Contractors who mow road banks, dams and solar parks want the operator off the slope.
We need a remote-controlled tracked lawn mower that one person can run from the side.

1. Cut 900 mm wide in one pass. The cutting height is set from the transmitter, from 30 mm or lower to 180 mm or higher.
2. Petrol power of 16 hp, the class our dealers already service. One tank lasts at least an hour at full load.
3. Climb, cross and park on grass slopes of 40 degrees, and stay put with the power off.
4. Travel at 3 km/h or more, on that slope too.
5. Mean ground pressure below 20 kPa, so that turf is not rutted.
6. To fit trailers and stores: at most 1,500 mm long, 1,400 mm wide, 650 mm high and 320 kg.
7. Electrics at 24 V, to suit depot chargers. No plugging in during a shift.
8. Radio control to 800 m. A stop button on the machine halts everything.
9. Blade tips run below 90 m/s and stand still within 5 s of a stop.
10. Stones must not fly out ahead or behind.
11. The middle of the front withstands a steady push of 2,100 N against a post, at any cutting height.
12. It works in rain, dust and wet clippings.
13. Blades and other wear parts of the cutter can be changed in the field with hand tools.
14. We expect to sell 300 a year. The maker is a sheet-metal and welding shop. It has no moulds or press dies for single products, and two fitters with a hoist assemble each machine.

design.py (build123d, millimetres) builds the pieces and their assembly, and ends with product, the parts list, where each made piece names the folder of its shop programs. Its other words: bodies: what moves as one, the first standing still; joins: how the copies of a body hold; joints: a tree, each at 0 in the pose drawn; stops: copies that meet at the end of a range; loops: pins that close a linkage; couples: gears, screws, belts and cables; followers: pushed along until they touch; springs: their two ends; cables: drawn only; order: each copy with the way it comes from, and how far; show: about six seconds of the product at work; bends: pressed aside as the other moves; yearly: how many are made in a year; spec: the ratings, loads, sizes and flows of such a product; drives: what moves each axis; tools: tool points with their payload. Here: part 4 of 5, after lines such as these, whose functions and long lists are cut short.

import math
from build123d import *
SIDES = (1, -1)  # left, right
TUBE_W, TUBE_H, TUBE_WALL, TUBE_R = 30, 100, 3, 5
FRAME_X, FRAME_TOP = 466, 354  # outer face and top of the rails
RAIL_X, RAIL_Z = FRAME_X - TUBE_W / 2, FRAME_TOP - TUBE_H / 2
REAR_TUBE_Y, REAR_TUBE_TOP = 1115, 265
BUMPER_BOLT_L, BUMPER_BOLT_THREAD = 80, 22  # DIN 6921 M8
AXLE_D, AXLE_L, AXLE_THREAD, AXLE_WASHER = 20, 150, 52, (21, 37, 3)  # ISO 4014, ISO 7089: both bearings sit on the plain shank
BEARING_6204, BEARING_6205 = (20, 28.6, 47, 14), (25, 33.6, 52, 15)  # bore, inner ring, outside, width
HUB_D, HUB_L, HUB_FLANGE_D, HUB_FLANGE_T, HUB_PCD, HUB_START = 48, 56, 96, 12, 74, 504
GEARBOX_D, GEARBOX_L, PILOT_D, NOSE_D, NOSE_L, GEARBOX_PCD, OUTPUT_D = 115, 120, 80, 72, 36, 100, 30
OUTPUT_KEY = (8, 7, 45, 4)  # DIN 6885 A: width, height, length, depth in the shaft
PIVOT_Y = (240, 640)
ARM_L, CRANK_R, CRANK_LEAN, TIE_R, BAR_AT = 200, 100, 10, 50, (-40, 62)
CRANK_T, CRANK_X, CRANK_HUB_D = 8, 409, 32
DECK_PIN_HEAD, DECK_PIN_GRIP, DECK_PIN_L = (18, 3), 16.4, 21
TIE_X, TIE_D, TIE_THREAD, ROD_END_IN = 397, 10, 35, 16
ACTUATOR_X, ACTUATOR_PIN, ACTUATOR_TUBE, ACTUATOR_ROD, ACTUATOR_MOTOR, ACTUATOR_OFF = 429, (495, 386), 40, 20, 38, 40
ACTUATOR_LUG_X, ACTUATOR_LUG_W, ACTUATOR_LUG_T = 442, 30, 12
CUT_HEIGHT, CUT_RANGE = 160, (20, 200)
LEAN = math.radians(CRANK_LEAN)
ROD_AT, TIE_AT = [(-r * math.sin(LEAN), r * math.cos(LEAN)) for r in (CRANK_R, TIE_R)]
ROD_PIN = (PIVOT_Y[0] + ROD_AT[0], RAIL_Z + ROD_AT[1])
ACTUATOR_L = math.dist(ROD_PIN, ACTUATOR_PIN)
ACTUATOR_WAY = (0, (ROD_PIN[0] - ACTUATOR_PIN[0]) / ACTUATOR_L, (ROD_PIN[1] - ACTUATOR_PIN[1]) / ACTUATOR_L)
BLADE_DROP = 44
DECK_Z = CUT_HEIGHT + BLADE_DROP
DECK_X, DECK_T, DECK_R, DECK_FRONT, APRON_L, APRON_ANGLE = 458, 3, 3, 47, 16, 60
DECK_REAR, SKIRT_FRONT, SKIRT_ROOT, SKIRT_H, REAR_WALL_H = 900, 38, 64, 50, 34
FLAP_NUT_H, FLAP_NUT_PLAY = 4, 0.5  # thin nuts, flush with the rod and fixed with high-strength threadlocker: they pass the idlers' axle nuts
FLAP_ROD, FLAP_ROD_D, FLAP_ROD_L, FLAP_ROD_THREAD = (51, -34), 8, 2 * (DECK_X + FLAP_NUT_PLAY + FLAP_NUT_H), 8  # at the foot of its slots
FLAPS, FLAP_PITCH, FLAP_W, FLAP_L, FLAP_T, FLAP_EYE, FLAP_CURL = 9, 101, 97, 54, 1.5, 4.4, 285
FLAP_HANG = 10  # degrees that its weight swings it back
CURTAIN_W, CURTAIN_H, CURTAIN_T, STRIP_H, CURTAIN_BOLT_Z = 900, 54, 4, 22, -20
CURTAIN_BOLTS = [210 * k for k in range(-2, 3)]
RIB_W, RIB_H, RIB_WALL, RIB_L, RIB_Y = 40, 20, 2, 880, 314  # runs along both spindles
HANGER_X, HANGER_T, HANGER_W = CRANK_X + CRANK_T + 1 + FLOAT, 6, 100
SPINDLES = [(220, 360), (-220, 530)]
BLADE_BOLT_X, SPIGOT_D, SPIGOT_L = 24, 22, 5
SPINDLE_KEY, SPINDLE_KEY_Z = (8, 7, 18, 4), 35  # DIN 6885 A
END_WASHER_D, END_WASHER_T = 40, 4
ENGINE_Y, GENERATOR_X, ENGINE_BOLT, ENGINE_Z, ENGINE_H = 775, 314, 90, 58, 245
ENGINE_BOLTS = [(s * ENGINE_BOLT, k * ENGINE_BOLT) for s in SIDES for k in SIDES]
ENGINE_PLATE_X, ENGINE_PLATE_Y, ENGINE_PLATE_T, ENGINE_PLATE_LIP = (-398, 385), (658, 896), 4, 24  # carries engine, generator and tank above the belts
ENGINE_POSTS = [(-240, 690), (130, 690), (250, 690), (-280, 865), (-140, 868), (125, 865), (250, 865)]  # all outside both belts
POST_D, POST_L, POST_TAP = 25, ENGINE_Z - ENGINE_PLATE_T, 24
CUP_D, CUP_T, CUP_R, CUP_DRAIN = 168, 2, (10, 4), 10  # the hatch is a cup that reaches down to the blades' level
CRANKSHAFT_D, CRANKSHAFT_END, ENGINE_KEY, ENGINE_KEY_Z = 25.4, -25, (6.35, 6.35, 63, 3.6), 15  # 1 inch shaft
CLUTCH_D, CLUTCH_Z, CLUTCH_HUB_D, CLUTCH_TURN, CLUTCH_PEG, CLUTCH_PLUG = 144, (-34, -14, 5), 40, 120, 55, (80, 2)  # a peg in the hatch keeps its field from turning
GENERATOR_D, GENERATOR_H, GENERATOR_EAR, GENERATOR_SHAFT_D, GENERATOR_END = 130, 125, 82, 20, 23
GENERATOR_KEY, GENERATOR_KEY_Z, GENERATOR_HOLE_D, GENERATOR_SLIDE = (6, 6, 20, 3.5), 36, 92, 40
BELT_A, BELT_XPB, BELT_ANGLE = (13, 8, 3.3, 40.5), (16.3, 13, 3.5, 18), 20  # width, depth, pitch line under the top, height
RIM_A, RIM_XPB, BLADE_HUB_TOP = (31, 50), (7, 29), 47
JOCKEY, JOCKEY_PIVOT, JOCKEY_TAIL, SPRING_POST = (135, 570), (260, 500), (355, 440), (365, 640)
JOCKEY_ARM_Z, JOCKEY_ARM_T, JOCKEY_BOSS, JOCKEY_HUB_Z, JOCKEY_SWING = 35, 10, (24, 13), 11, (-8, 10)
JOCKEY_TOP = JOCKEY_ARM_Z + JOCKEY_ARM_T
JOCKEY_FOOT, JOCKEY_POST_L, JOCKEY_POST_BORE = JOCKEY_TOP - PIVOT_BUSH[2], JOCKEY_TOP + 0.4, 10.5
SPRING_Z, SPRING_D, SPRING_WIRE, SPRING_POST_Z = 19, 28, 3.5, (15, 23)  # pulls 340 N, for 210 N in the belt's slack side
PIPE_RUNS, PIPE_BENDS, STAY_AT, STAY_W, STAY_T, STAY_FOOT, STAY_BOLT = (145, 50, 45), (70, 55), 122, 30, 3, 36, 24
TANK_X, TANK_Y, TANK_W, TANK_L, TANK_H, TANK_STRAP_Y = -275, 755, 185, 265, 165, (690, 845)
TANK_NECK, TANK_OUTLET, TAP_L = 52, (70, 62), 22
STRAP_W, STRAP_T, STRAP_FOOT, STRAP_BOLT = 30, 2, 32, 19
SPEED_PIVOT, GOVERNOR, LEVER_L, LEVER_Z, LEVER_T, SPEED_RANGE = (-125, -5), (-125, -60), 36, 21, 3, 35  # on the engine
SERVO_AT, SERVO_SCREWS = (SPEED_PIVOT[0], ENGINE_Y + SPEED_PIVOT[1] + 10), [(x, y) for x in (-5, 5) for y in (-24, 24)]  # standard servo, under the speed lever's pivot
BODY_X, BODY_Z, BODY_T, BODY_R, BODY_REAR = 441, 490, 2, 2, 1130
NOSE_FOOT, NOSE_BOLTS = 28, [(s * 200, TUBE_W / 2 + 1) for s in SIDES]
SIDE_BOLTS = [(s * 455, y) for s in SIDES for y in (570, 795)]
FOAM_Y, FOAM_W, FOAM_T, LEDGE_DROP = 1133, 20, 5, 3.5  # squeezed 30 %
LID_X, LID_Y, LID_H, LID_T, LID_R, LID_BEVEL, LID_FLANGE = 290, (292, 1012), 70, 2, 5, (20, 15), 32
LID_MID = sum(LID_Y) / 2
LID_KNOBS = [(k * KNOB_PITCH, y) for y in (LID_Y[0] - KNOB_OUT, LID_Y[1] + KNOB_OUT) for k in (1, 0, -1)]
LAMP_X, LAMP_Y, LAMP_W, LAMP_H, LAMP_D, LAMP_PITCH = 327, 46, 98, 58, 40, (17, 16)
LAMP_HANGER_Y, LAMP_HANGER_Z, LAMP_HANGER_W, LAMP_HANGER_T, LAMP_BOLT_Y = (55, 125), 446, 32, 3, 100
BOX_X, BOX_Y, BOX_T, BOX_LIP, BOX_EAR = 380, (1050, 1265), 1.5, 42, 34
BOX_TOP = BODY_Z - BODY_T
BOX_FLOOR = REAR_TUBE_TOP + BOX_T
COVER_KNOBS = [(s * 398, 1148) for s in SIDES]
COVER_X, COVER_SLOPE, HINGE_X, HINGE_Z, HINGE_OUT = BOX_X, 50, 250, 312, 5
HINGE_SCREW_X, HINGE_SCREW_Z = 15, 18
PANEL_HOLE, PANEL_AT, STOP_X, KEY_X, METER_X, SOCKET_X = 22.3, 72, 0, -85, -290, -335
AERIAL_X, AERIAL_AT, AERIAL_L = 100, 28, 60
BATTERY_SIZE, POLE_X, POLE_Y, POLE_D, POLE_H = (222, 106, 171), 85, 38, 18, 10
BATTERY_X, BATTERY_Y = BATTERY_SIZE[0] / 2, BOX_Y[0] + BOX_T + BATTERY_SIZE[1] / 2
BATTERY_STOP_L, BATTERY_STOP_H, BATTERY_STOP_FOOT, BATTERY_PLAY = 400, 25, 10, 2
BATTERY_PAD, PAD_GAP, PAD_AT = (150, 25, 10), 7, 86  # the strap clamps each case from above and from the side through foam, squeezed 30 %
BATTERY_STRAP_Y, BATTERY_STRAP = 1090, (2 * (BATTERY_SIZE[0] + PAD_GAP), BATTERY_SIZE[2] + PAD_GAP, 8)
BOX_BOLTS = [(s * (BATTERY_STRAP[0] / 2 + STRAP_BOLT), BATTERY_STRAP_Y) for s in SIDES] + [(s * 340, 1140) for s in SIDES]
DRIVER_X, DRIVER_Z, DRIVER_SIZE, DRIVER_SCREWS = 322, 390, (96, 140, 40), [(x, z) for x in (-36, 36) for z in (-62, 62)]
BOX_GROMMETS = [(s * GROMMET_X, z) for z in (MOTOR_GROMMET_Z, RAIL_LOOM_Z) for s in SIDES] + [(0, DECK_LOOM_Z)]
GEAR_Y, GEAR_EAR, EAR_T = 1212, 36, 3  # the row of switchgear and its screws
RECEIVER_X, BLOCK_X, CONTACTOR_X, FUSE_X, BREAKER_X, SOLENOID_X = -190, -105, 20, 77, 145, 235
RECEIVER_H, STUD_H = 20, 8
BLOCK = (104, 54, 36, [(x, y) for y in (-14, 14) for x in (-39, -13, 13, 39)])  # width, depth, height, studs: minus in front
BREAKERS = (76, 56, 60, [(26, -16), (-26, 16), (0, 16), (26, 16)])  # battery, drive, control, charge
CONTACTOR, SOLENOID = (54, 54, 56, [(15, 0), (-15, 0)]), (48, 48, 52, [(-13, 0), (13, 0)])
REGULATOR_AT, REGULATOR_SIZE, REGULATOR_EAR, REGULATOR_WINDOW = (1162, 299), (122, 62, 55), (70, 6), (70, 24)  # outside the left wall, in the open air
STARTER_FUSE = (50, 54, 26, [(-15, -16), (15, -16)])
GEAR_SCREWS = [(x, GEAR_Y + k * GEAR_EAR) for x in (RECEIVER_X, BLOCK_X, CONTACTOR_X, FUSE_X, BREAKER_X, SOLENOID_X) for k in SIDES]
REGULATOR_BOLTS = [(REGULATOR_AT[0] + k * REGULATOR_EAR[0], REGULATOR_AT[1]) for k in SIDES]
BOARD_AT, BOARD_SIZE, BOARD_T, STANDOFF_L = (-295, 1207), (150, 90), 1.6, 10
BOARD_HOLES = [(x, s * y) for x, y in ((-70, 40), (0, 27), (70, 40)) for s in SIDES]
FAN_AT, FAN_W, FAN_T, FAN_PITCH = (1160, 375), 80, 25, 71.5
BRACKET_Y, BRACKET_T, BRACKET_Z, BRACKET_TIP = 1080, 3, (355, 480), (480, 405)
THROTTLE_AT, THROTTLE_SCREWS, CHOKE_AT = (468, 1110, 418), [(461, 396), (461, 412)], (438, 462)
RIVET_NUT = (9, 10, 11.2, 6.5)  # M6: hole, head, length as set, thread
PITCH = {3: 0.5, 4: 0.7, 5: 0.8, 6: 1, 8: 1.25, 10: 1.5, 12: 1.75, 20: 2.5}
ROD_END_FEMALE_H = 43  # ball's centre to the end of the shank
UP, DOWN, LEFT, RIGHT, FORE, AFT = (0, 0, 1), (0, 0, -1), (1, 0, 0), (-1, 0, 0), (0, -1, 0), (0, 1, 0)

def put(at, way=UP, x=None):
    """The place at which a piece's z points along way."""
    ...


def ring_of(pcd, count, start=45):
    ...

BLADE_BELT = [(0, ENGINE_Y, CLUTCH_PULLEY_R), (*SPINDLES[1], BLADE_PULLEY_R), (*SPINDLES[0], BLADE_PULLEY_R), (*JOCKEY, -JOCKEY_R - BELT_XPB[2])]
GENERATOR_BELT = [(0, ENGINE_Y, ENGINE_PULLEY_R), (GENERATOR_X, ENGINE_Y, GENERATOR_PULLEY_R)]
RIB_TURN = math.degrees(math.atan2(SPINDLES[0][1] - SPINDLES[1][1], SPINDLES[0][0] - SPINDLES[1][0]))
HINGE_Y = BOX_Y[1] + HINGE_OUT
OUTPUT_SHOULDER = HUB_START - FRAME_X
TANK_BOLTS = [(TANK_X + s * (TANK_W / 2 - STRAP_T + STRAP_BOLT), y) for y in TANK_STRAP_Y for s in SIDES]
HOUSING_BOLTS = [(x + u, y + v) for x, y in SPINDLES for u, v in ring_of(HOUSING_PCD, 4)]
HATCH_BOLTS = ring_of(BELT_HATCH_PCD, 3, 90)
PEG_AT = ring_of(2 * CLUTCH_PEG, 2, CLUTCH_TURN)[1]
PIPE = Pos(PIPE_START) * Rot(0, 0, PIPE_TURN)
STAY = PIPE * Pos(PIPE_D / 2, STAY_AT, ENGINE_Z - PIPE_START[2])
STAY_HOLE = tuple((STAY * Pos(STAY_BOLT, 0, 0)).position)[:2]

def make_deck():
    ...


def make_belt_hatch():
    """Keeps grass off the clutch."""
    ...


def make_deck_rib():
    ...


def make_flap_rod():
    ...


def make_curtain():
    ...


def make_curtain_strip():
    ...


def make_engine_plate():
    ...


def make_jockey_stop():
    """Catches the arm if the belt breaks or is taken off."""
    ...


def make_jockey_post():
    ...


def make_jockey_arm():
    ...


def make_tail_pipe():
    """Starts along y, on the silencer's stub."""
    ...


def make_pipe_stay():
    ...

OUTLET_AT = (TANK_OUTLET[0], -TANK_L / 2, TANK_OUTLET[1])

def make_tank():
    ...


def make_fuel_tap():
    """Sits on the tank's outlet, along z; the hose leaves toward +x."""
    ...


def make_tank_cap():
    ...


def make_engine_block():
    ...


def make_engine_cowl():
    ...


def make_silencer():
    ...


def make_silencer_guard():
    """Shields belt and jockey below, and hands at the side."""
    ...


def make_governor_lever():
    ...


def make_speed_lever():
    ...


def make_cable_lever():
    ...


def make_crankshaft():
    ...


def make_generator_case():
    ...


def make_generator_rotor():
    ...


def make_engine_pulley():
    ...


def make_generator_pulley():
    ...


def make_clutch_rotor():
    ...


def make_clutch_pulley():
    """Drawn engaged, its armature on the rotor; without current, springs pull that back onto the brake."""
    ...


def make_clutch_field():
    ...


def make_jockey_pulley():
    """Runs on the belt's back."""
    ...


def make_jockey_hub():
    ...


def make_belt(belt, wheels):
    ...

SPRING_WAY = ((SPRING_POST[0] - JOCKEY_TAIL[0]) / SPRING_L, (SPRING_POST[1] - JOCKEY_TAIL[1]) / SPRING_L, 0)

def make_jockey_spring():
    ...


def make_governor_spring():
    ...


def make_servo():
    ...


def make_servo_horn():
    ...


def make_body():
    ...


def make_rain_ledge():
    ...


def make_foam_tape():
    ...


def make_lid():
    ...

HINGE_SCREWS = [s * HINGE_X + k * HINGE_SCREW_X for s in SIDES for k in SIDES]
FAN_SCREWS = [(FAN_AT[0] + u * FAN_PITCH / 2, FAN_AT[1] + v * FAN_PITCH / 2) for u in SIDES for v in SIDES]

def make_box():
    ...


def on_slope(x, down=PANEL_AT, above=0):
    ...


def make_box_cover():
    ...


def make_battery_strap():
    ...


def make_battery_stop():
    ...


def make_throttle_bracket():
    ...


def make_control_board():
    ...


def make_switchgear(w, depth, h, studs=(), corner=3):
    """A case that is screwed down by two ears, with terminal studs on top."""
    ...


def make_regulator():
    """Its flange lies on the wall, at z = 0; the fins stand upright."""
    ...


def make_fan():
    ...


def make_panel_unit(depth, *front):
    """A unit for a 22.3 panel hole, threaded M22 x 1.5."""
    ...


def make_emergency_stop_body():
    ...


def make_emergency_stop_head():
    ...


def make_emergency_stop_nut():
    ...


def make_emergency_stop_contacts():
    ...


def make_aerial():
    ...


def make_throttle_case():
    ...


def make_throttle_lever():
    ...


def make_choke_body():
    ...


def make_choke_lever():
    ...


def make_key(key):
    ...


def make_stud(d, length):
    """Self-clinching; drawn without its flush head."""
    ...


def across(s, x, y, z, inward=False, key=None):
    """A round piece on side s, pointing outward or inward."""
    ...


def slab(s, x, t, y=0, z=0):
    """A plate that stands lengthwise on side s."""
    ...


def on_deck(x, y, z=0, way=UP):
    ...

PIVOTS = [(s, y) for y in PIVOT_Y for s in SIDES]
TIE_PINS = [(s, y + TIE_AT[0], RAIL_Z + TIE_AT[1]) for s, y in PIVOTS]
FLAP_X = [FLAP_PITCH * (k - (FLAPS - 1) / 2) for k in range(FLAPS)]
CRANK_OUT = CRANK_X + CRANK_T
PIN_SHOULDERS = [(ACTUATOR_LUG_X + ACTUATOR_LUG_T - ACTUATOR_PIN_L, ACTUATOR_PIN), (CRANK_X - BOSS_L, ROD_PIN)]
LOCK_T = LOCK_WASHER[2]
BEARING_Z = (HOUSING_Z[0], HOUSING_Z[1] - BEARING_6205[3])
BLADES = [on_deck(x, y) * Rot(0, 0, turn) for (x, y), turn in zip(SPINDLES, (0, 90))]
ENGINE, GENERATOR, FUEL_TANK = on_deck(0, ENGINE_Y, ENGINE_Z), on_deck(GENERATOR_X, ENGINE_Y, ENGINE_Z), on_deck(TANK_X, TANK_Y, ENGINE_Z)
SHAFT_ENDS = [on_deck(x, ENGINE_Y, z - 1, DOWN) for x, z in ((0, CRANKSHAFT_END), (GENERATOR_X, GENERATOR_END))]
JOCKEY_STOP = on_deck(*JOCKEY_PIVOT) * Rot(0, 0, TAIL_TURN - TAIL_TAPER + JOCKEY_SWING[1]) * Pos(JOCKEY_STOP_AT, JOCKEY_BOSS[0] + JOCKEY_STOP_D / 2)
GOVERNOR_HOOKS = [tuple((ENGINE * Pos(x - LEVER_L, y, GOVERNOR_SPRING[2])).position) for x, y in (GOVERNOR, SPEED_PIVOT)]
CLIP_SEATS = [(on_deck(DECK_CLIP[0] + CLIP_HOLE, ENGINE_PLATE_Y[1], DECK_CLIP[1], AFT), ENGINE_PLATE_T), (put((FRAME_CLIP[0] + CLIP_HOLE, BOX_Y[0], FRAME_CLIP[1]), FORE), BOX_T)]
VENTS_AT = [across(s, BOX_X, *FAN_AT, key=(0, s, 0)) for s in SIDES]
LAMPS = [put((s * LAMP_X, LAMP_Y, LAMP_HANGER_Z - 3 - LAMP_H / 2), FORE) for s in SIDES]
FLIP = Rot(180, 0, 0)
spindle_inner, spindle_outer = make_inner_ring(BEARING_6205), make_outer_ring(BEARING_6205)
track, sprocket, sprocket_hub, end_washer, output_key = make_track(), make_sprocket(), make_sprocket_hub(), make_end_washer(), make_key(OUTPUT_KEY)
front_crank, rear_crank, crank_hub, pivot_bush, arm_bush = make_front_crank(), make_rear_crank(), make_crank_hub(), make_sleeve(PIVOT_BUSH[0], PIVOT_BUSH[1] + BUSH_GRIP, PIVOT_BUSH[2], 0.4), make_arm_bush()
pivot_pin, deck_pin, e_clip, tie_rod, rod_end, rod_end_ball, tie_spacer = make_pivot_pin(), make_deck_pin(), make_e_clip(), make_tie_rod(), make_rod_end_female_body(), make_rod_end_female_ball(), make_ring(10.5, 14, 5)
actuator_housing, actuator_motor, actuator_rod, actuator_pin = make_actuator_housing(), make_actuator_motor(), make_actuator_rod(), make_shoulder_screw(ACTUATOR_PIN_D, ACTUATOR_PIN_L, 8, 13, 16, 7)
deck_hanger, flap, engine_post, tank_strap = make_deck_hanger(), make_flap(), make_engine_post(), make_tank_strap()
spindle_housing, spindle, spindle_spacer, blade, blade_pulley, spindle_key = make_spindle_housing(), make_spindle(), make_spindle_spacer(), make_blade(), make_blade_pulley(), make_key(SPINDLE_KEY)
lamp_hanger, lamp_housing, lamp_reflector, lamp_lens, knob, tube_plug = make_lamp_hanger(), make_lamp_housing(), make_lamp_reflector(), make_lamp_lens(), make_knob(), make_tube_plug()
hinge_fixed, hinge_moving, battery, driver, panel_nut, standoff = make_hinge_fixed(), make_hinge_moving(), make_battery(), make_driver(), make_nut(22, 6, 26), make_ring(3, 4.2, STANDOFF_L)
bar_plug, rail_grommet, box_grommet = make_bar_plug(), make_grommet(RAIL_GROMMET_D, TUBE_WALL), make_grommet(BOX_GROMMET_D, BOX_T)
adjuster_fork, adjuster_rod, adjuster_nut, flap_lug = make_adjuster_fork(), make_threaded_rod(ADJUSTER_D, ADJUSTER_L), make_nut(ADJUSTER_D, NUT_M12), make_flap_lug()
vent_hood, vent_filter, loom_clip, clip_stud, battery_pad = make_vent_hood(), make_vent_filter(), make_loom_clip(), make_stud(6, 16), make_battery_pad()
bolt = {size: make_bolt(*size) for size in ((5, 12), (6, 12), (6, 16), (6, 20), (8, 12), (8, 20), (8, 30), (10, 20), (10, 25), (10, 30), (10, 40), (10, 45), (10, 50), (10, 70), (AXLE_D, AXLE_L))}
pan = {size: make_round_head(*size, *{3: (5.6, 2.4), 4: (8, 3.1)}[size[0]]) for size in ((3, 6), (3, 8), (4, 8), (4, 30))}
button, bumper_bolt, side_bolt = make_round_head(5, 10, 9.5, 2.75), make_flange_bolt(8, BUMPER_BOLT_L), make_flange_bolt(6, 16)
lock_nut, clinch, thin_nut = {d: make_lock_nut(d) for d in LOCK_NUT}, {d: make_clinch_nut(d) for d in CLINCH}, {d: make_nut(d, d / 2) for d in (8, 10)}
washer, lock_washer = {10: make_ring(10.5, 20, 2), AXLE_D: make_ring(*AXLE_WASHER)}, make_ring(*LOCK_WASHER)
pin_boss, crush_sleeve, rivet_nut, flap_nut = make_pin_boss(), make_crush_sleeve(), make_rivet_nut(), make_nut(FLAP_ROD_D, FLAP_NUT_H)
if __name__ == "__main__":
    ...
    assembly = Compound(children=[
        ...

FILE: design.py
        *[across(s, CRANK_X - 0.18 + DECK_PIN_GRIP, y + ARM_L, RAIL_Z, key=DOWN) * e_clip for s, y in PIVOTS],  # Deck pin clip
        *[put((s * TIE_X, sum(PIVOT_Y) / 2 + TIE_AT[0], RAIL_Z + TIE_AT[1]), AFT) * tie_rod for s in SIDES],  # Tie rod
        *[put((s * TIE_X, y, z), FORE if k < 2 else AFT, UP) * rod_end for k, (s, y, z) in enumerate(TIE_PINS)],  # Rod end
        *[put((s * TIE_X, y, z), FORE, UP) * rod_end_ball for s, y, z in TIE_PINS],  # Rod end ball
        *[put((s * TIE_X, y, z), FORE if k < 2 else AFT, UP) * Pos(0, 0, -ROD_END_FEMALE_H) * FLIP * thin_nut[10] for k, (s, y, z) in enumerate(TIE_PINS)],  # Tie rod nut
        *[across(s, TIE_X + 7, y, z) * tie_spacer for s, y, z in TIE_PINS],  # Rod end spacer
        *[across(s, CRANK_OUT, y, z) * bolt[10, 40] for s, y, z in TIE_PINS],  # Rod end bolt
        *[across(s, TIE_X - 7, y, z, True) * lock_nut[10] for s, y, z in TIE_PINS],  # Rod end nut
        *[put((s * ACTUATOR_X, *ACTUATOR_PIN), ACTUATOR_WAY, (s, 0, 0)) * actuator_housing for s in SIDES],  # Actuator housing
        *[put((s * ACTUATOR_X, *ACTUATOR_PIN), ACTUATOR_WAY, (s, 0, 0)) * actuator_motor for s in SIDES],  # Actuator motor
        *[put((s * ACTUATOR_X, *ROD_PIN), ACTUATOR_WAY, (s, 0, 0)) * actuator_rod for s in SIDES],  # Actuator rod
        *[across(s, x, *at) * actuator_pin for x, at in PIN_SHOULDERS for s in SIDES],  # Actuator pin
        *[across(s, x, *at) * washer[10] for x, at in ((ACTUATOR_LUG_X - 2, ACTUATOR_PIN), (CRANK_OUT, ROD_PIN)) for s in SIDES],  # Actuator thrust washer
        *[across(s, x, *at, True) * lock_nut[8] for x, at in PIN_SHOULDERS for s in SIDES],  # Actuator nut

        on_deck(0, 0) * make_deck(),  # Deck-1
        on_deck(0, RIB_Y, RIB_H / 2) * Rot(0, 0, RIB_TURN) * make_deck_rib(),  # Deck rib-1
        *[on_deck(x + (FLAP_PITCH - DECK_T) / 2, 0, 0, LEFT) * flap_lug for x in FLAP_X[:-1]],  # Flap lug
        JOCKEY_STOP * make_jockey_stop(),  # Jockey stop-1
        *[slab(s, HANGER_X, HANGER_T, y + ARM_L, RAIL_Z) * deck_hanger for s, y in PIVOTS],  # Deck hanger
        *[on_deck(x, DECK_REAR - DECK_T, CURTAIN_BOLT_Z, FORE) * clinch[6] for x in CURTAIN_BOLTS],  # Deck clinch nut
        *[on_deck(u, ENGINE_Y + v) * clinch[6] for u, v in HATCH_BOLTS],  # Deck clinch nut
        *[on_deck(x, *FLAP_ROD) * Rot(FLAP_HANG, 0, 0) * put((0, 0, 0), AFT, RIGHT) * flap for x in FLAP_X],  # Flap
        on_deck(0, *FLAP_ROD, LEFT) * make_flap_rod(),  # Flap rod-1
        *[on_deck(s * (DECK_X + FLAP_NUT_PLAY), *FLAP_ROD, (s, 0, 0)) * flap_nut for s in SIDES],  # Flap rod nut
        put((0, DECK_REAR, DECK_Z + CURTAIN_BOLT_Z), AFT, RIGHT) * make_curtain(),  # Curtain-1
        on_deck(0, DECK_REAR + CURTAIN_T, CURTAIN_BOLT_Z, AFT) * make_curtain_strip(),  # Curtain strip-1
        *[on_deck(x, DECK_REAR + CURTAIN_T + DECK_T, CURTAIN_BOLT_Z, AFT) * bolt[6, 16] for x in CURTAIN_BOLTS],  # Curtain bolt
        *[on_deck(x, y) * spindle_housing for x, y in SPINDLES],  # Spindle housing
        *[on_deck(x, y, -DECK_T, DOWN) * bolt[8, 12] for x, y in HOUSING_BOLTS],  # Housing bolt
        *[on_deck(x, y, z) * spindle_outer for x, y in SPINDLES for z in BEARING_Z],  # Spindle bearing outer ring
        *[on_deck(x, y, z) * spindle_inner for x, y in SPINDLES for z in BEARING_Z],  # Spindle bearing inner ring
        *[at * Pos(0, 0, BEARING_Z[0] + BEARING_6205[3]) * spindle_spacer for at in BLADES],  # Spindle spacer
        *[at * spindle for at in BLADES],  # Spindle
        *[at * Pos(BEARING_6205[0] / 2 - SPINDLE_KEY[3], 0, SPINDLE_KEY_Z) * spindle_key for at in BLADES],  # Spindle key
        *[at * blade_pulley for at in BLADES],  # Blade pulley
        *[at * Pos(0, 0, BLADE_HUB_TOP) * end_washer for at in BLADES],  # End washer
        *[at * Pos(0, 0, BLADE_HUB_TOP + END_WASHER_T) * lock_washer for at in BLADES],  # End lock washer
        *[at * Pos(0, 0, BLADE_HUB_TOP + END_WASHER_T + LOCK_T) * bolt[10, 20] for at in BLADES],  # End bolt
        *[at * Pos(0, 0, -BLADE_DROP) * blade for at in BLADES],  # Blade
        *[at * Pos(s * BLADE_BOLT_X, 0, -BLADE_DROP - LOCK_T) * lock_washer for at in BLADES for s in SIDES],  # Blade lock washer
        *[at * Pos(s * BLADE_BOLT_X, 0, -BLADE_DROP - LOCK_T) * FLIP * bolt[10, 20] for at in BLADES for s in SIDES],  # Blade bolt

        *[on_deck(x, y) * engine_post for x, y in ENGINE_POSTS],  # Engine post
        on_deck(0, 0, POST_L) * make_engine_plate(),  # Engine plate-1
        *[on_deck(x, y, POST_L, DOWN) * clinch[6] for x, y in TANK_BOLTS + [STAY_HOLE]],  # Plate clinch nut
        *[on_deck(x, y, -DECK_T, DOWN) * bolt[10, 20] for x, y in ENGINE_POSTS],  # Post bolt
        *[on_deck(x, ENGINE_Y + y, POST_L, DOWN) * bolt[10, 20] for x, y in ENGINE_BOLTS],  # Engine bolt
        ENGINE * make_engine_block(),  # Engine block-1
        ENGINE * make_engine_cowl(),  # Engine cowl-1
        ENGINE * make_silencer(),  # Silencer-1
        ENGINE * make_silencer_guard(),  # Silencer guard-1
        on_deck(0, 0) * PIPE * make_tail_pipe(),  # Tail pipe-1
        on_deck(0, 0) * STAY * make_pipe_stay(),  # Pipe stay-1
        on_deck(*STAY_HOLE, ENGINE_Z + STAY_T) * bolt[6, 12],  # Stay bolt-1
        ENGINE * Pos(*GOVERNOR, 0) * make_governor_lever(),  # Governor lever-1
        ENGINE * Pos(*SPEED_PIVOT, 0) * make_speed_lever(),  # Speed lever-1
        ENGINE * Pos(*SPEED_PIVOT, 0) * make_cable_lever(),  # Cable lever-1
        put(GOVERNOR_HOOKS[0], AFT, UP) * make_governor_spring(),  # Governor spring-1
        ENGINE * make_crankshaft(),  # Crankshaft-1
        on_deck(CRANKSHAFT_D / 2 - ENGINE_KEY[3], ENGINE_Y, ENGINE_KEY_Z) * make_key(ENGINE_KEY),  # Engine key-1
        on_deck(0, ENGINE_Y) * make_engine_pulley(),  # Engine pulley-1
        on_deck(0, ENGINE_Y) * make_clutch_rotor(),  # Clutch rotor-1
        on_deck(0, ENGINE_Y) * make_clutch_pulley(),  # Clutch pulley-1
        on_deck(0, ENGINE_Y) * Rot(0, 0, CLUTCH_TURN) * make_clutch_field(),  # Clutch field-1
        GENERATOR * make_generator_case(),  # Generator case-1
        GENERATOR * make_generator_rotor(),  # Generator rotor-1
        on_deck(GENERATOR_X + GENERATOR_SHAFT_D / 2 - GENERATOR_KEY[3], ENGINE_Y, GENERATOR_KEY_Z) * make_key(GENERATOR_KEY),  # Generator key-1
        on_deck(GENERATOR_X, ENGINE_Y) * make_generator_pulley(),  # Generator pulley-1
        *[at * end_washer for at in SHAFT_ENDS],  # End washer
        *[at * Pos(0, 0, END_WASHER_T) * lock_washer for at in SHAFT_ENDS],  # End lock washer
        *[at * Pos(0, 0, END_WASHER_T + LOCK_T) * bolt[10, 20] for at in SHAFT_ENDS],  # End bolt
        *[GENERATOR * Pos(0, s * GENERATOR_EAR, 10) * bolt[8, 30] for s in SIDES],  # Generator bolt
        *[GENERATOR * Pos(0, s * GENERATOR_EAR, -ENGINE_PLATE_T) * FLIP * lock_nut[8] for s in SIDES],  # Generator nut
        on_deck(0, 0) * make_belt(BELT_XPB, BLADE_BELT),  # Blade belt-1
        on_deck(0, 0) * make_belt(BELT_A, GENERATOR_BELT),  # Generator belt-1
        on_deck(0, ENGINE_Y) * make_belt_hatch(),  # Belt hatch-1
        on_deck(PEG_AT[0], ENGINE_Y + PEG_AT[1], -BLADE_DROP) * make_stud(6, 20),  # Clutch peg-1
        *[on_deck(u, ENGINE_Y + v, -DECK_T - CUP_T, DOWN) * bolt[6, 12] for u, v in HATCH_BOLTS],  # Hatch bolt
        on_deck(*JOCKEY_PIVOT) * make_jockey_post(),  # Jockey post-1
        on_deck(*JOCKEY_PIVOT, JOCKEY_ARM_Z) * make_jockey_arm(),  # Jockey arm-1
        on_deck(*JOCKEY_PIVOT, JOCKEY_FOOT) * crank_hub,  # Crank hub-5
        on_deck(*JOCKEY_PIVOT, JOCKEY_FOOT) * pivot_bush,  # Pivot bush-5
        on_deck(*JOCKEY_PIVOT, -DECK_T, DOWN) * bolt[10, 70],  # Jockey post bolt-1
        *[on_deck(*at, z) * end_washer for at, z in ((JOCKEY_PIVOT, JOCKEY_POST_L), (SPRING_POST, 0), (SPRING_POST, -DECK_T - END_WASHER_T))],  # End washer
        *[on_deck(*at, z, way) * lock_nut[10] for at, z, way in ((JOCKEY_PIVOT, JOCKEY_POST_L + END_WASHER_T, UP), (SPRING_POST, -DECK_T - END_WASHER_T, DOWN), (JOCKEY, JOCKEY_TOP, UP))],  # Jockey nut
        on_deck(*JOCKEY) * make_jockey_hub(),  # Jockey hub-1
        on_deck(*JOCKEY) * make_jockey_pulley(),  # Jockey pulley-1
        on_deck(*JOCKEY, JOCKEY_HUB_Z, DOWN) * bolt[10, 50],  # Jockey bolt-1
        on_deck(*JOCKEY_TAIL, SPRING_POST_Z[0], DOWN) * bolt[10, 30],  # Arm spring post-1
        on_deck(*SPRING_POST, SPRING_POST_Z[1]) * bolt[10, 45],  # Deck spring post-1

        *[on_deck(*at, z, way) * thin_nut[10] for at, z, way in ((JOCKEY_TAIL, JOCKEY_ARM_Z, DOWN), (SPRING_POST, END_WASHER_T, UP))],  # Spring post nut
        put((*JOCKEY_TAIL, DECK_Z + SPRING_Z), SPRING_WAY, UP) * make_jockey_spring(),  # Jockey spring-1
        FUEL_TANK * make_tank(),  # Fuel tank-1
        FUEL_TANK * Pos(TANK_NECK, 0, TANK_H + 16) * make_tank_cap(),  # Fuel cap-1
        FUEL_TANK * put(OUTLET_AT, FORE) * make_fuel_tap(),  # Fuel tap-1
        *[on_deck(TANK_X, y, ENGINE_Z) * tank_strap for y in TANK_STRAP_Y],  # Tank strap
        *[on_deck(x, y, ENGINE_Z + STRAP_T) * bolt[6, 12] for x, y in TANK_BOLTS],  # Tank bolt
        *[at * Pos(0, 0, -t) * clip_stud for at, t in CLIP_SEATS],  # Clip stud
        *[at * loom_clip for at, t in CLIP_SEATS],  # Loom clip
        *[at * Pos(0, 0, 2) * lock_nut[6] for at, t in CLIP_SEATS],  # Clip nut
        on_deck(*SERVO_AT, ENGINE_Z) * make_servo(),  # Throttle servo-1
        ENGINE * Pos(*SPEED_PIVOT, 0) * make_servo_horn(),  # Servo horn-1
        *[on_deck(SERVO_AT[0] + x, SERVO_AT[1] + y, ENGINE_Z + 2.5) * pan[3, 8] for x, y in SERVO_SCREWS],  # Servo screw

        Pos(0, 0, BODY_Z) * make_body(),  # Body-1
        Pos(0, 0, BOX_TOP) * make_rain_ledge(),  # Rain ledge-1
        Pos(0, FOAM_Y, BOX_TOP - LEDGE_DROP) * make_foam_tape(),  # Foam tape-1
        *[put((x, y, BOX_TOP), DOWN) * clinch[6] for x, y in LID_KNOBS],  # Body clinch nut
        *[Pos(x, y, FRAME_TOP + BODY_T) * clinch[6] for x, y in NOSE_BOLTS],  # Body clinch nut
        *[put((x, y, FRAME_TOP - TUBE_WALL), DOWN) * bolt[6, 12] for x, y in NOSE_BOLTS],  # Nose bolt
        *[Pos(x, y, FRAME_TOP + BODY_T) * side_bolt for x, y in SIDE_BOLTS],  # Side bolt
        *[Pos(s * LAMP_X, 0, LAMP_HANGER_Z) * lamp_hanger for s in SIDES],  # Lamp hanger
        *[at * lamp_housing for at in LAMPS],  # Lamp housing
        *[at * lamp_reflector for at in LAMPS],  # Lamp reflector
        *[at * lamp_lens for at in LAMPS],  # Lamp lens
        *[put((s * LAMP_X, LAMP_BOLT_Y, LAMP_HANGER_Z - 6), DOWN) * bolt[6, 20] for s in SIDES],  # Lamp bolt
        *[Pos(s * LAMP_X, LAMP_BOLT_Y, LAMP_HANGER_Z + LAMP_HANGER_T) * lock_nut[6] for s in SIDES],  # Lamp nut
        Pos(0, LID_MID, BODY_Z) * make_lid(),  # Lid-1
        *[Pos(x, y, BODY_Z + LID_T) * knob for x, y in LID_KNOBS],  # Lid knob

        Pos(0, 0, 0) * make_box(),  # Box-1
        put((0, BRACKET_Y, 0), FORE) * make_throttle_bracket(),  # Throttle bracket-1
        Pos(0, BATTERY_Y + BATTERY_SIZE[1] / 2 + BATTERY_PLAY, BOX_FLOOR) * make_battery_stop(),  # Battery stop-1
        *[put((x, y, REAR_TUBE_TOP), DOWN) * clinch[4] for x, y in GEAR_SCREWS],  # Box clinch nut
        *[put((s * DRIVER_X + x, BOX_Y[0], DRIVER_Z + z), FORE) * clinch[4] for s in SIDES for x, z in DRIVER_SCREWS],  # Box clinch nut
        *[put((-BOX_X, y, z), RIGHT) * clinch[4] for y, z in FAN_SCREWS],  # Box clinch nut
        *[put((x, y, BOX_TOP - BOX_T), DOWN) * clinch[6] for x, y in COVER_KNOBS],  # Knob clinch nut
        *[put((x, BOX_Y[1] - t, HINGE_Z + k * HINGE_SCREW_Z), FORE) * clinch[5] for t, k in ((BOX_T, -1), (BODY_T, 1)) for x in HINGE_SCREWS],  # Hinge clinch nut
        *[Pos(BOARD_AT[0] + x, BOARD_AT[1] + y, REAR_TUBE_TOP) * standoff for x, y in BOARD_HOLES],  # Standoff
        *[put((x, BOX_Y[0], z), FORE) * box_grommet for x, z in BOX_GROMMETS],  # Box grommet
        *[Pos(x, y, BOX_FLOOR + STRAP_T * (k < 2)) * bolt[8, 20] for k, (x, y) in enumerate(BOX_BOLTS)],  # Box bolt
        *[put((x, y, REAR_TUBE_TOP - TUBE_WALL), DOWN) * lock_nut[8] for x, y in BOX_BOLTS],  # Box nut
        *[Pos(s * BATTERY_X, BATTERY_Y, BOX_FLOOR) * battery for s in SIDES],  # Battery
        Pos(0, BATTERY_STRAP_Y, BOX_FLOOR) * make_battery_strap(),  # Battery strap-1
        *[Pos(s * BATTERY_STRAP[0] / 2, BATTERY_STRAP_Y, BOX_FLOOR + BATTERY_STRAP[1]) * at * battery_pad for s in SIDES for at in (put((-s * PAD_AT, 0, 0), DOWN), put((0, 0, -PAD_AT), (-s, 0, 0), UP))],  # Battery pad
        *[put((s * DRIVER_X, BOX_Y[0] + BOX_T, DRIVER_Z), AFT) * driver for s in SIDES],  # Motor driver
        *[put((s * DRIVER_X + x, BOX_Y[0] + BOX_T + EAR_T, DRIVER_Z + z), AFT) * pan[4, 8] for s in SIDES for x, z in DRIVER_SCREWS],  # Driver screw
        Pos(RECEIVER_X, GEAR_Y, BOX_FLOOR) * make_switchgear(36, 54, RECEIVER_H),  # Receiver-1
        Pos(BLOCK_X, GEAR_Y, BOX_FLOOR) * make_switchgear(*BLOCK),  # Distribution block-1
        Pos(CONTACTOR_X, GEAR_Y, BOX_FLOOR) * make_switchgear(*CONTACTOR),  # Contactor-1
        Pos(FUSE_X, GEAR_Y, BOX_FLOOR) * make_switchgear(*STARTER_FUSE),  # Starter fuse-1
        Pos(BREAKER_X, GEAR_Y, BOX_FLOOR) * make_switchgear(*BREAKERS),  # Breakers-1
        Pos(SOLENOID_X, GEAR_Y, BOX_FLOOR) * make_switchgear(*SOLENOID, 20),  # Starter solenoid-1
        *[Pos(x, y, BOX_FLOOR + EAR_T) * pan[4, 8] for x, y in GEAR_SCREWS],  # Switchgear screw
        put((BOX_X, *REGULATOR_AT), LEFT) * make_regulator(),  # Charge regulator-1
        *[put((BOX_X - BOX_T, y, z), RIGHT) * clinch[6] for y, z in REGULATOR_BOLTS],  # Regulator clinch nut
        *[put((BOX_X + REGULATOR_EAR[1], y, z), LEFT) * bolt[6, 16] for y, z in REGULATOR_BOLTS],  # Regulator bolt
        *[at * vent_hood for at in VENTS_AT],  # Vent hood
        *[at * vent_filter for at in VENTS_AT],  # Vent filter
        Pos(*BOARD_AT, REAR_TUBE_TOP + STANDOFF_L) * make_control_board(),  # Control board-1
        *[Pos(BOARD_AT[0] + x, BOARD_AT[1] + y, REAR_TUBE_TOP + STANDOFF_L + BOARD_T) * pan[3, 6] for x, y in BOARD_HOLES],  # Board screw
        put((BOX_T - BOX_X, *FAN_AT), LEFT) * make_fan(),  # Fan-1
        *[put((BOX_T - BOX_X + FAN_T, y, z), LEFT) * pan[4, 30] for y, z in FAN_SCREWS],  # Fan screw
        Pos(THROTTLE_AT) * make_throttle_case(),  # Throttle case-1
        Pos(THROTTLE_AT) * make_throttle_lever(),  # Throttle lever-1
        *[put((x, BRACKET_Y - BRACKET_T, z), FORE) * bolt[5, 12] for x, z in THROTTLE_SCREWS],  # Throttle screw
        put((CHOKE_AT[0], BRACKET_Y - BRACKET_T, CHOKE_AT[1]), FORE) * make_choke_body(),  # Choke body-1
        put((CHOKE_AT[0], BRACKET_Y - BRACKET_T, CHOKE_AT[1]), FORE) * make_choke_lever(),  # Choke lever-1
        put((CHOKE_AT[0], BRACKET_Y, CHOKE_AT[1]), AFT) * thin_nut[8],  # Choke nut-1
        Pos(0, 0, 0) * make_box_cover(),  # Box cover-1
        *[Pos(s * HINGE_X, HINGE_Y, HINGE_Z) * hinge_fixed for s in SIDES],  # Hinge fixed leaf
        *[Pos(s * HINGE_X, HINGE_Y, HINGE_Z) * hinge_moving for s in SIDES],  # Hinge moving leaf
        *[put((x, BOX_Y[1] + 3, HINGE_Z + k * HINGE_SCREW_Z), AFT) * button for k in (-1, 1) for x in HINGE_SCREWS],  # Hinge screw
        *[Pos(x, y, BODY_Z) * knob for x, y in COVER_KNOBS],  # Cover knob
        on_slope(STOP_X) * make_emergency_stop_body(),  # Stop button body-1
        on_slope(STOP_X) * make_emergency_stop_head(),  # Stop button head-1
        on_slope(STOP_X) * make_emergency_stop_nut(),  # Stop button nut-1
        on_slope(STOP_X) * make_emergency_stop_contacts(),  # Stop button contacts-1
        on_slope(KEY_X) * make_panel_unit(42, (14.5, 0), (14.5, 11, -1), (9, 11), (9, 18, -1), (0, 18)),  # Key switch-1
        on_slope(METER_X) * make_panel_unit(36, (14.5, 0), (14.5, 12, 3), (0, 12)),  # Voltmeter-1
        on_slope(SOCKET_X) * make_panel_unit(26, (14.5, 0), (14.5, 4), (11, 4), (11, 14), (9, 14), (9, 5), (0, 5)),  # Charging socket-1
        *[on_slope(x, above=-BODY_T) * FLIP * panel_nut for x in (KEY_X, METER_X, SOCKET_X)],  # Panel nut
        on_slope(AERIAL_X, AERIAL_AT) * make_aerial(),  # Aerial-1
        on_slope(AERIAL_X, AERIAL_AT, -BODY_T) * FLIP * thin_nut[8],  # Aerial nut-1
    ])


# Product

def some(name, *numbers):
    return [f"{name}-{n}" for n in numbers]


def every(name, count, first=1):
    return some(name, *range(first, first + count))


def nth(n, *names):
    return [f"{name}-{n}" for name in names]


def made(name, material, finish, *threads):
    return {name: {"folder": name.lower().replace(" ", "_"), "material": material, "finish": finish, **({"threads": list(threads)} if threads else {})}}


def unit(what, material, finish, grams, *threads, **more):
    return {"bought": what, "material": material, "finish": finish, "grams": grams, **({"threads": list(threads)} if threads else {}), **more}


def thread(d, start, end, male=False, pitch=None):
    return {"male": male, "d": d, "pitch": pitch or PITCH[d], "from": list(start), "to": list(end)}


def along_z(d, start, end, male=False, pitch=None, at=(0, 0)):
    return thread(d, (*at, start), (*at, end), male, pitch)


def step(copies, way, travel):
    return {"put": [copies] if isinstance(copies, str) else copies, "from": list(way), "travel": travel}


def steer(copies, *moves):
    return {"put": [copies] if isinstance(copies, str) else copies, "path": [list(move) for move in moves]}


def group(name, first, *steps):
    return {"group": name, "steps": [{"put": [first] if isinstance(first, str) else first}, *steps]}


def hinge(name, on, moves, at, axis=LEFT, **more):
    return {"name": name, "type": "hinge", "on": on, "moves": moves, "at": list(at), "axis": list(axis), **more}


def actuator_stroke(cut):
    """How far the actuators stand out beyond their drawn length at that height of cut."""
    lean = LEAN + math.asin((cut - CUT_HEIGHT) / ARM_L)
    return round(math.dist((PIVOT_Y[0] - CRANK_R * math.sin(lean), RAIL_Z + CRANK_R * math.cos(lean)), ACTUATOR_PIN) - ACTUATOR_L, 1)


S235, DC01, C45 = "mild steel S235", "steel DC01", "steel C45"
GREY, SLATE, DARK, ZINC = "#b9bcb4 paint", "#4b5468 paint", "#22262f paint", "zinc steel"
GEARMOTOR = "brushless motor 24 V 1200 W at 3600 rpm, 4200 unloaded, with Hall sensors, 8 N m spring brake and 35:1 planetary gearbox, frame 115"
ACTUATOR = "electric linear actuator 24 V 1500 N, 6 mm/s, 2.5 A, stroke 93, 198 closed, self-locking, with end switches"  # these end the lift's range
PETROL_ENGINE = "vertical-shaft petrol engine 452 cc, 16 hp at 3600 rpm, 12 V electric start, fuel pump, flyweight governor, shaft 25.4"
ALTERNATOR = "permanent-magnet generator 28 V 2 kW, shaft 20"
LAMP, STOP = "LED work lamp 24 V (9 to 32) 15 W, 15 LEDs, IP67", "emergency stop button 22 mm, 40 mm head, twist release, 2 NC"
ROD_END, IDLER_PULLEY = "female rod end M10, right-hand, bore 10, 14 kN", "flanged flat idler pulley 160 x 17, on a sealed ball bearing"
CLUTCH = "electromagnetic blade clutch 24 V 50 W, 140 N m, with 7 N m spring-applied brake and SPB pulley 150, bore 25.4 keyed"  # stops the blades in 2.5 s
WHEEL_BEARING, SPINDLE_BEARING = "sealed ball bearing 6204-2RS, 20 x 47 x 14", "sealed ball bearing 6205-2RS C3, 25 x 52 x 15"
SERVO, TANK = "waterproof servo 5 V, 2 N m, 2.8 A stalled, standard size, low profile", "fuel tank 7.1 l, HDPE, with vented cap and tap"
HINGE, THROTTLE, CHOKE = "die-cast stop hinge 50 x 54, 90 degrees", "throttle lever with friction hub and Bowden cable", "choke lever with friction hub and Bowden cable"
KNOB = unit("star knob 32, M6x12 stud, DIN 6336", "PA6-GF30", "black plastic", 15, along_z(6, 0, -12, True))
WEDGE_WASHER = unit("wedge-lock washer pair M10, DIN 25201, 10.7 x 16.6 x 2", ZINC, ZINC, 2)  # bolts with neither this nor a lock or jam nut get threadlocker; so do those of the blades and sprockets, which are too hard for its teeth

pieces = {
    **made("Front tube", S235, GREY), **made("Rear tube", S235, GREY),
    **made("Left rail", S235, GREY), **made("Right rail", S235, GREY),
    **made("Side plate", S235, GREY), **made("Left beam", S235, GREY), **made("Right beam", S235, GREY), **made("Gusset", S235, GREY),
    **made("Adjuster lug", S235, GREY), **made("Actuator lug", S235, GREY), **made("Pivot sleeve", S235, GREY), **made("Bumper", S235, "#262e3e paint"), **made("Bumper packing", "aluminium EN AW-6060", "#262e3e paint"),
    **made("Road wheel", "PA6", "black plastic"), **made("Rear wheel", "PA6", "black plastic"),
    **made("Bearing spacer", S235, ZINC), **made("Axle spacer", S235, ZINC), **made("Axle nut", "free-cutting steel 11SMnPb30", ZINC),
    **made("Sprocket hub", C45, ZINC), **made("Sprocket", C45, DARK), **made("End washer", S235, ZINC),
    **made("Front crank", S235, DARK), **made("Rear crank", S235, DARK), **made("Cross bar", S235, DARK), **made("Crank hub", S235, DARK),
    **made("Pivot pin", C45, ZINC), **made("Deck pin", C45, ZINC), **made("Tie rod", S235, ZINC),
    **made("Deck", S235, DARK), **made("Deck rib", S235, DARK), **made("Deck hanger", S235, DARK), **made("Flap", DC01, "#343a38 paint"), **made("Flap rod", S235, ZINC),
    **made("Curtain", "rubber NR", "black rubber"), **made("Curtain strip", S235, DARK),
    **made("Spindle housing", C45, ZINC), **made("Spindle spacer", S235, ZINC), **made("Spindle", C45, ZINC),
    **made("Blade", "wear steel 450 HB", DARK),
    **made("Engine post", S235, DARK), **made("Engine plate", S235, DARK), **made("Jockey arm", S235, DARK), **made("Tank strap", S235, DARK),
    **made("Body", DC01, GREY), **made("Lamp hanger", S235, GREY), **made("Lid", DC01, SLATE),
    **made("Box", DC01, GREY), **made("Throttle bracket", S235, GREY), **made("Box cover", DC01, GREY), **made("Battery strap", S235, DARK),
    **made("Battery stop", DC01, GREY), **made("Control board", "FR4", "green plastic"),
    **made("Pin boss", S235, DARK), **made("Crush sleeve", S235, ZINC), **made("Belt hatch", DC01, DARK), **made("Jockey stop", S235, DARK), **made("Jockey post", C45, ZINC), **made("Rain ledge", DC01, GREY),
    **made("Adjuster fork", S235, ZINC), **made("Flap lug", S235, DARK), **made("Tail pipe", S235, "black paint"), **made("Pipe stay", S235, "black paint"), **made("Vent hood", DC01, GREY),
    "Track": unit("rubber track 140 x 60 x 43 with steel cords and a steel drive bar in each link", "rubber NR", "black rubber", 15000, flexible=True),
    "Gearbox case": unit(GEARMOTOR, "aluminium", "aluminium", 2200, *[along_z(8, 0, -20, at=at) for at in ring_of(GEARBOX_PCD, 4)]),
    "Gearbox output": unit(GEARMOTOR, "steel", "steel", 3400, along_z(10, OUTPUT_SHOULDER + HUB_L - 1, OUTPUT_SHOULDER + HUB_L - 26)),
    "Output bearing": unit(GEARMOTOR, "steel", "steel", 155), "Output seal": unit(GEARMOTOR, "rubber NBR", "black rubber", 15),
    "Motor end cap": unit(GEARMOTOR, "aluminium", "aluminium", 300), "Motor bearing": unit(GEARMOTOR, "steel", "steel", 45),
    "Motor stator": unit(GEARMOTOR, "steel and copper", "black paint", 3300), "Motor rotor": unit(GEARMOTOR, "steel and magnets", "steel", 1600),
    "Brake body": unit(GEARMOTOR, "steel", ZINC, 1350), "Brake disc": unit(GEARMOTOR, "steel", "black paint", 140),
    "Actuator housing": unit(ACTUATOR, "aluminium", "aluminium", 560), "Actuator motor": unit(ACTUATOR, "steel", "black paint", 330), "Actuator rod": unit(ACTUATOR, "stainless steel", "chrome", 280),
    "Engine block": unit(PETROL_ENGINE, "aluminium", "aluminium", 19000, *[along_z(10, 0, 23, at=at) for at in ENGINE_BOLTS]),
    "Engine cowl": unit(PETROL_ENGINE, "PA6-GF30", "black plastic", 1800), "Silencer": unit(PETROL_ENGINE, "steel", "black paint", 2200), "Silencer guard": unit(PETROL_ENGINE, "steel", ZINC, 280),
    "Governor lever": unit(PETROL_ENGINE, "steel", ZINC, 12), "Speed lever": unit(PETROL_ENGINE, "steel", ZINC, 8), "Cable lever": unit(PETROL_ENGINE, "steel", ZINC, 7),
    "Governor spring": unit(PETROL_ENGINE, "spring steel", "steel", 4),  # 0.8 x 8, 0.2 N/mm
    "Crankshaft": unit(PETROL_ENGINE, "steel", "steel", 10000, along_z(10, CRANKSHAFT_END - ENGINE_Z, CRANKSHAFT_END + 25 - ENGINE_Z)),
    "Generator case": unit(ALTERNATOR, "aluminium and copper", "aluminium", 4000),
    "Generator rotor": unit(ALTERNATOR, "steel and magnets", "steel", 2600, along_z(10, GENERATOR_END - ENGINE_Z, GENERATOR_END + 25 - ENGINE_Z)),
    "Engine pulley": unit("V-pulley A, pitch diameter 112, bore 25.4 keyed", "cast iron", "blackened steel", 1180),
    "Clutch rotor": unit(CLUTCH, "steel", "steel", 1500), "Clutch pulley": unit(CLUTCH, "steel", ZINC, 1500), "Clutch field": unit(CLUTCH, "steel and copper", "black paint", 1500),
    "Blade pulley": unit("dished V-pulley SPB, pitch diameter 180, bore 25 keyed", "cast iron", "blackened steel", 1900),
    "Generator pulley": unit("V-pulley A, pitch diameter 80, bore 20 keyed", "cast iron", "blackened steel", 620),
    "Jockey pulley": unit(IDLER_PULLEY, "steel", ZINC, 820), "Jockey hub": unit(IDLER_PULLEY, "steel", "steel", 90),
    "Blade belt": unit("cogged wedge belt XPB 1900, 16.3 x 13, fit for a back idler", "rubber", "black rubber", 350, flexible=True),  # carries 15 kW on a 150 pulley at 3600 rpm
    "Generator belt": unit("V-belt A, 13 x 8, inside length 900", "rubber", "black rubber", 98, flexible=True),
    "Jockey spring": unit("tension spring 3.5 x 28, 137 long free, 4 N/mm, 50 N initial tension, e-coated", "spring steel", "black paint", 162),
    "Fuel tank": unit(TANK, "HDPE", "black plastic", 950), "Fuel cap": unit(TANK, "HDPE", "red plastic", 40), "Fuel tap": unit(TANK, "zinc", ZINC, 35),
    "Throttle servo": unit(SERVO, "PA6", "black plastic", 48), "Servo horn": unit(SERVO, "aluminium", "aluminium", 4),
    "Rod end": unit(ROD_END, ZINC, ZINC, 55, along_z(10, -ROD_END_FEMALE_H, 20 - ROD_END_FEMALE_H)), "Rod end ball": unit(ROD_END, "bearing steel", "chrome", 17),
    "Wheel bearing outer ring": unit(WHEEL_BEARING, "bearing steel", "steel", 66), "Wheel bearing inner ring": unit(WHEEL_BEARING, "bearing steel", "steel", 40),
    "Spindle bearing outer ring": unit(SPINDLE_BEARING, "bearing steel", "steel", 80), "Spindle bearing inner ring": unit(SPINDLE_BEARING, "bearing steel", "steel", 48),
    "Rod end spacer": unit("spacer sleeve 10.5 x 14 x 5", ZINC, ZINC, 3),
    "Pivot bush": unit("sintered bush 16 x 22 x 25", "sintered bronze", "bronze", 30), "Arm bush": unit("flanged wrapped bush 12 x 14 x 9, PTFE lined", "bronze", "bronze", 4),
    "Actuator pin": unit("shoulder screw ISO 7379 10 x 35, M8", "steel 12.9", ZINC, 36, along_z(8, 0, -13, True)),
    **dict.fromkeys(("End lock washer", "Sprocket lock washer", "Blade lock washer"), WEDGE_WASHER),
    "Rivet nut": unit("countersunk steel rivet nut M6 for a 3 mm wall, as set", ZINC, ZINC, 3, along_z(6, RIVET_NUT[3] - RIVET_NUT[2], -RIVET_NUT[2])),
    "Foam tape": unit("self-adhesive EPDM foam tape 20 x 5", "foam", "black rubber", 10),
    "Battery pad": unit("self-adhesive EPDM foam tape 25 x 10", "foam", "black rubber", 5),
    "Axle bolt": unit("hexagon bolt ISO 4014 M20x150, 8.8", ZINC, ZINC, 440, along_z(AXLE_D, AXLE_THREAD - AXLE_L, -AXLE_L, True)),
    "Bumper bolt": unit("flange bolt DIN 6921 M8x80, yellow zinc", ZINC, "brass", 40, along_z(8, BUMPER_BOLT_THREAD - BUMPER_BOLT_L, -BUMPER_BOLT_L, True)),
    "Loom clip": unit("cushioned loom clamp for a bundle of 25, with long legs for an M6 nut", ZINC, ZINC, 16),
    "Vent filter": unit("open-cell filter foam, 30 ppi, 59 x 75 x 28.5", "foam", "black rubber", 4),
    "Side bolt": unit("flange bolt DIN 6921 M6x16", ZINC, ZINC, 8, along_z(6, 0, -16, True)),
    **{f"{name} key": unit(f"parallel key DIN 6885 A {key[0]} x {key[1]} x {key[2]}", C45, "steel", round(key[0] * key[1] * key[2] / 135))
       for name, key in (("Sprocket", OUTPUT_KEY), ("Spindle", SPINDLE_KEY), ("Engine", ENGINE_KEY), ("Generator", GENERATOR_KEY))},
    "Tube plug": unit("ribbed tube plug 100 x 30", "LDPE", "black plastic", 18), "Bar plug": unit("ribbed tube plug, round, 25", "LDPE", "black plastic", 3),
    "Rail grommet": unit("snap-in rubber grommet 20 x 13 x 3", "rubber EPDM", "black rubber", 2, flexible=True),
    "Box grommet": unit("snap-in rubber grommet 35 x 28 x 1.5", "rubber EPDM", "black rubber", 5, flexible=True),
    "Lid knob": KNOB, "Cover knob": KNOB,
    "Lamp housing": unit(LAMP, "aluminium", "black paint", 220), "Lamp reflector": unit(LAMP, "PC", "white plastic", 25), "Lamp lens": unit(LAMP, "PC", "clear", 11),
    "Battery": unit("sealed lead-acid traction battery 12 V 40 Ah", "ABS and lead", "#1f6f72 plastic", 11000),  # lifts out once the body is off
    "Motor driver": unit("brushless motor driver 24 V, 60 A, 120 A peak, Hall inputs, brake output", "aluminium", "black paint", 650),
    "Receiver": unit("radio receiver 5 V, 8 channels, 1000 m, fail-safe", "ABS", "black plastic", 35),
    "Distribution block": unit("two-pole distribution block 200 A", "PA6 V0", "white plastic", 320),
    "Contactor": unit("DC contactor 200 A, coil 24 V", "PBT-GF30 V0", "black plastic", 350),
    "Breakers": unit("three DC circuit breakers on a comb bar: 125 A drive, 16 A control, 80 A charge", "PA6 V0", "white plastic", 330),
    "Starter fuse": unit("MIDI fuse 150 A, 32 V, in its holder", "PA6 V0", "black plastic", 70),
    "Starter solenoid": unit("starter solenoid 150 A, insulated coil 24 V 1.5 A", "steel", "brass", 230),
    "Charge regulator": unit("three-phase MOSFET rectifier and charge regulator 28 V 70 A, 60 W loss, potted, finned, with gasket", "aluminium", "aluminium", 620),
    "Fan": unit("fan 80 x 25, 24 V (12 to 29) 2 W", "PBT-GF30", "black plastic", 80),
    "Throttle case": unit(THROTTLE, "PA6", "black plastic", 90, *[thread(5, (x - THROTTLE_AT[0], BRACKET_Y - THROTTLE_AT[1], z - THROTTLE_AT[2]), (x - THROTTLE_AT[0], BRACKET_Y - THROTTLE_AT[1] + 12, z - THROTTLE_AT[2])) for x, z in THROTTLE_SCREWS]),
    "Throttle lever": unit(THROTTLE, "steel and PA6", "#e0203a plastic", 40),
    "Choke body": unit(CHOKE, "steel", "black paint", 35, along_z(8, -2, -16, True)), "Choke lever": unit(CHOKE, "PA6", "black plastic", 15),
    "Hinge fixed leaf": unit(HINGE, "zinc", "black paint", 45), "Hinge moving leaf": unit(HINGE, "zinc", "black paint", 30),
    "Stop button body": unit(STOP, "PA6", "yellow plastic", 14, along_z(22, -13, -0.5, True, 1.5)), "Stop button head": unit(STOP, "PA6", "red plastic", 14),
    "Stop button nut": unit(STOP, "PA6", "grey plastic", 4, along_z(22, -8, -2, False, 1.5)), "Stop button contacts": unit(STOP, "PA6", "grey plastic", 28),
    "Key switch": unit("key switch 22 mm, 24 V 10 A", "zinc", "chrome", 60, along_z(22, 0, -13, True, 1.5)),
    "Voltmeter": unit("panel voltmeter 22 mm, 6 to 60 V", "PC", "black plastic", 18, along_z(22, 0, -13, True, 1.5)),
    "Charging socket": unit("charging socket 22 mm, 2 poles, 30 V 10 A, fused", "zinc", "chrome", 35, along_z(22, 0, -13, True, 1.5)),
    "Panel nut": unit("panel nut M22 x 1.5", "PA6", "grey plastic", 3, along_z(22, 0, 6, False, 1.5)),
    "Aerial": unit("stub aerial 2.4 GHz with M8 stud", "TPE", "black plastic", 20, along_z(8, 0, -14, True)),
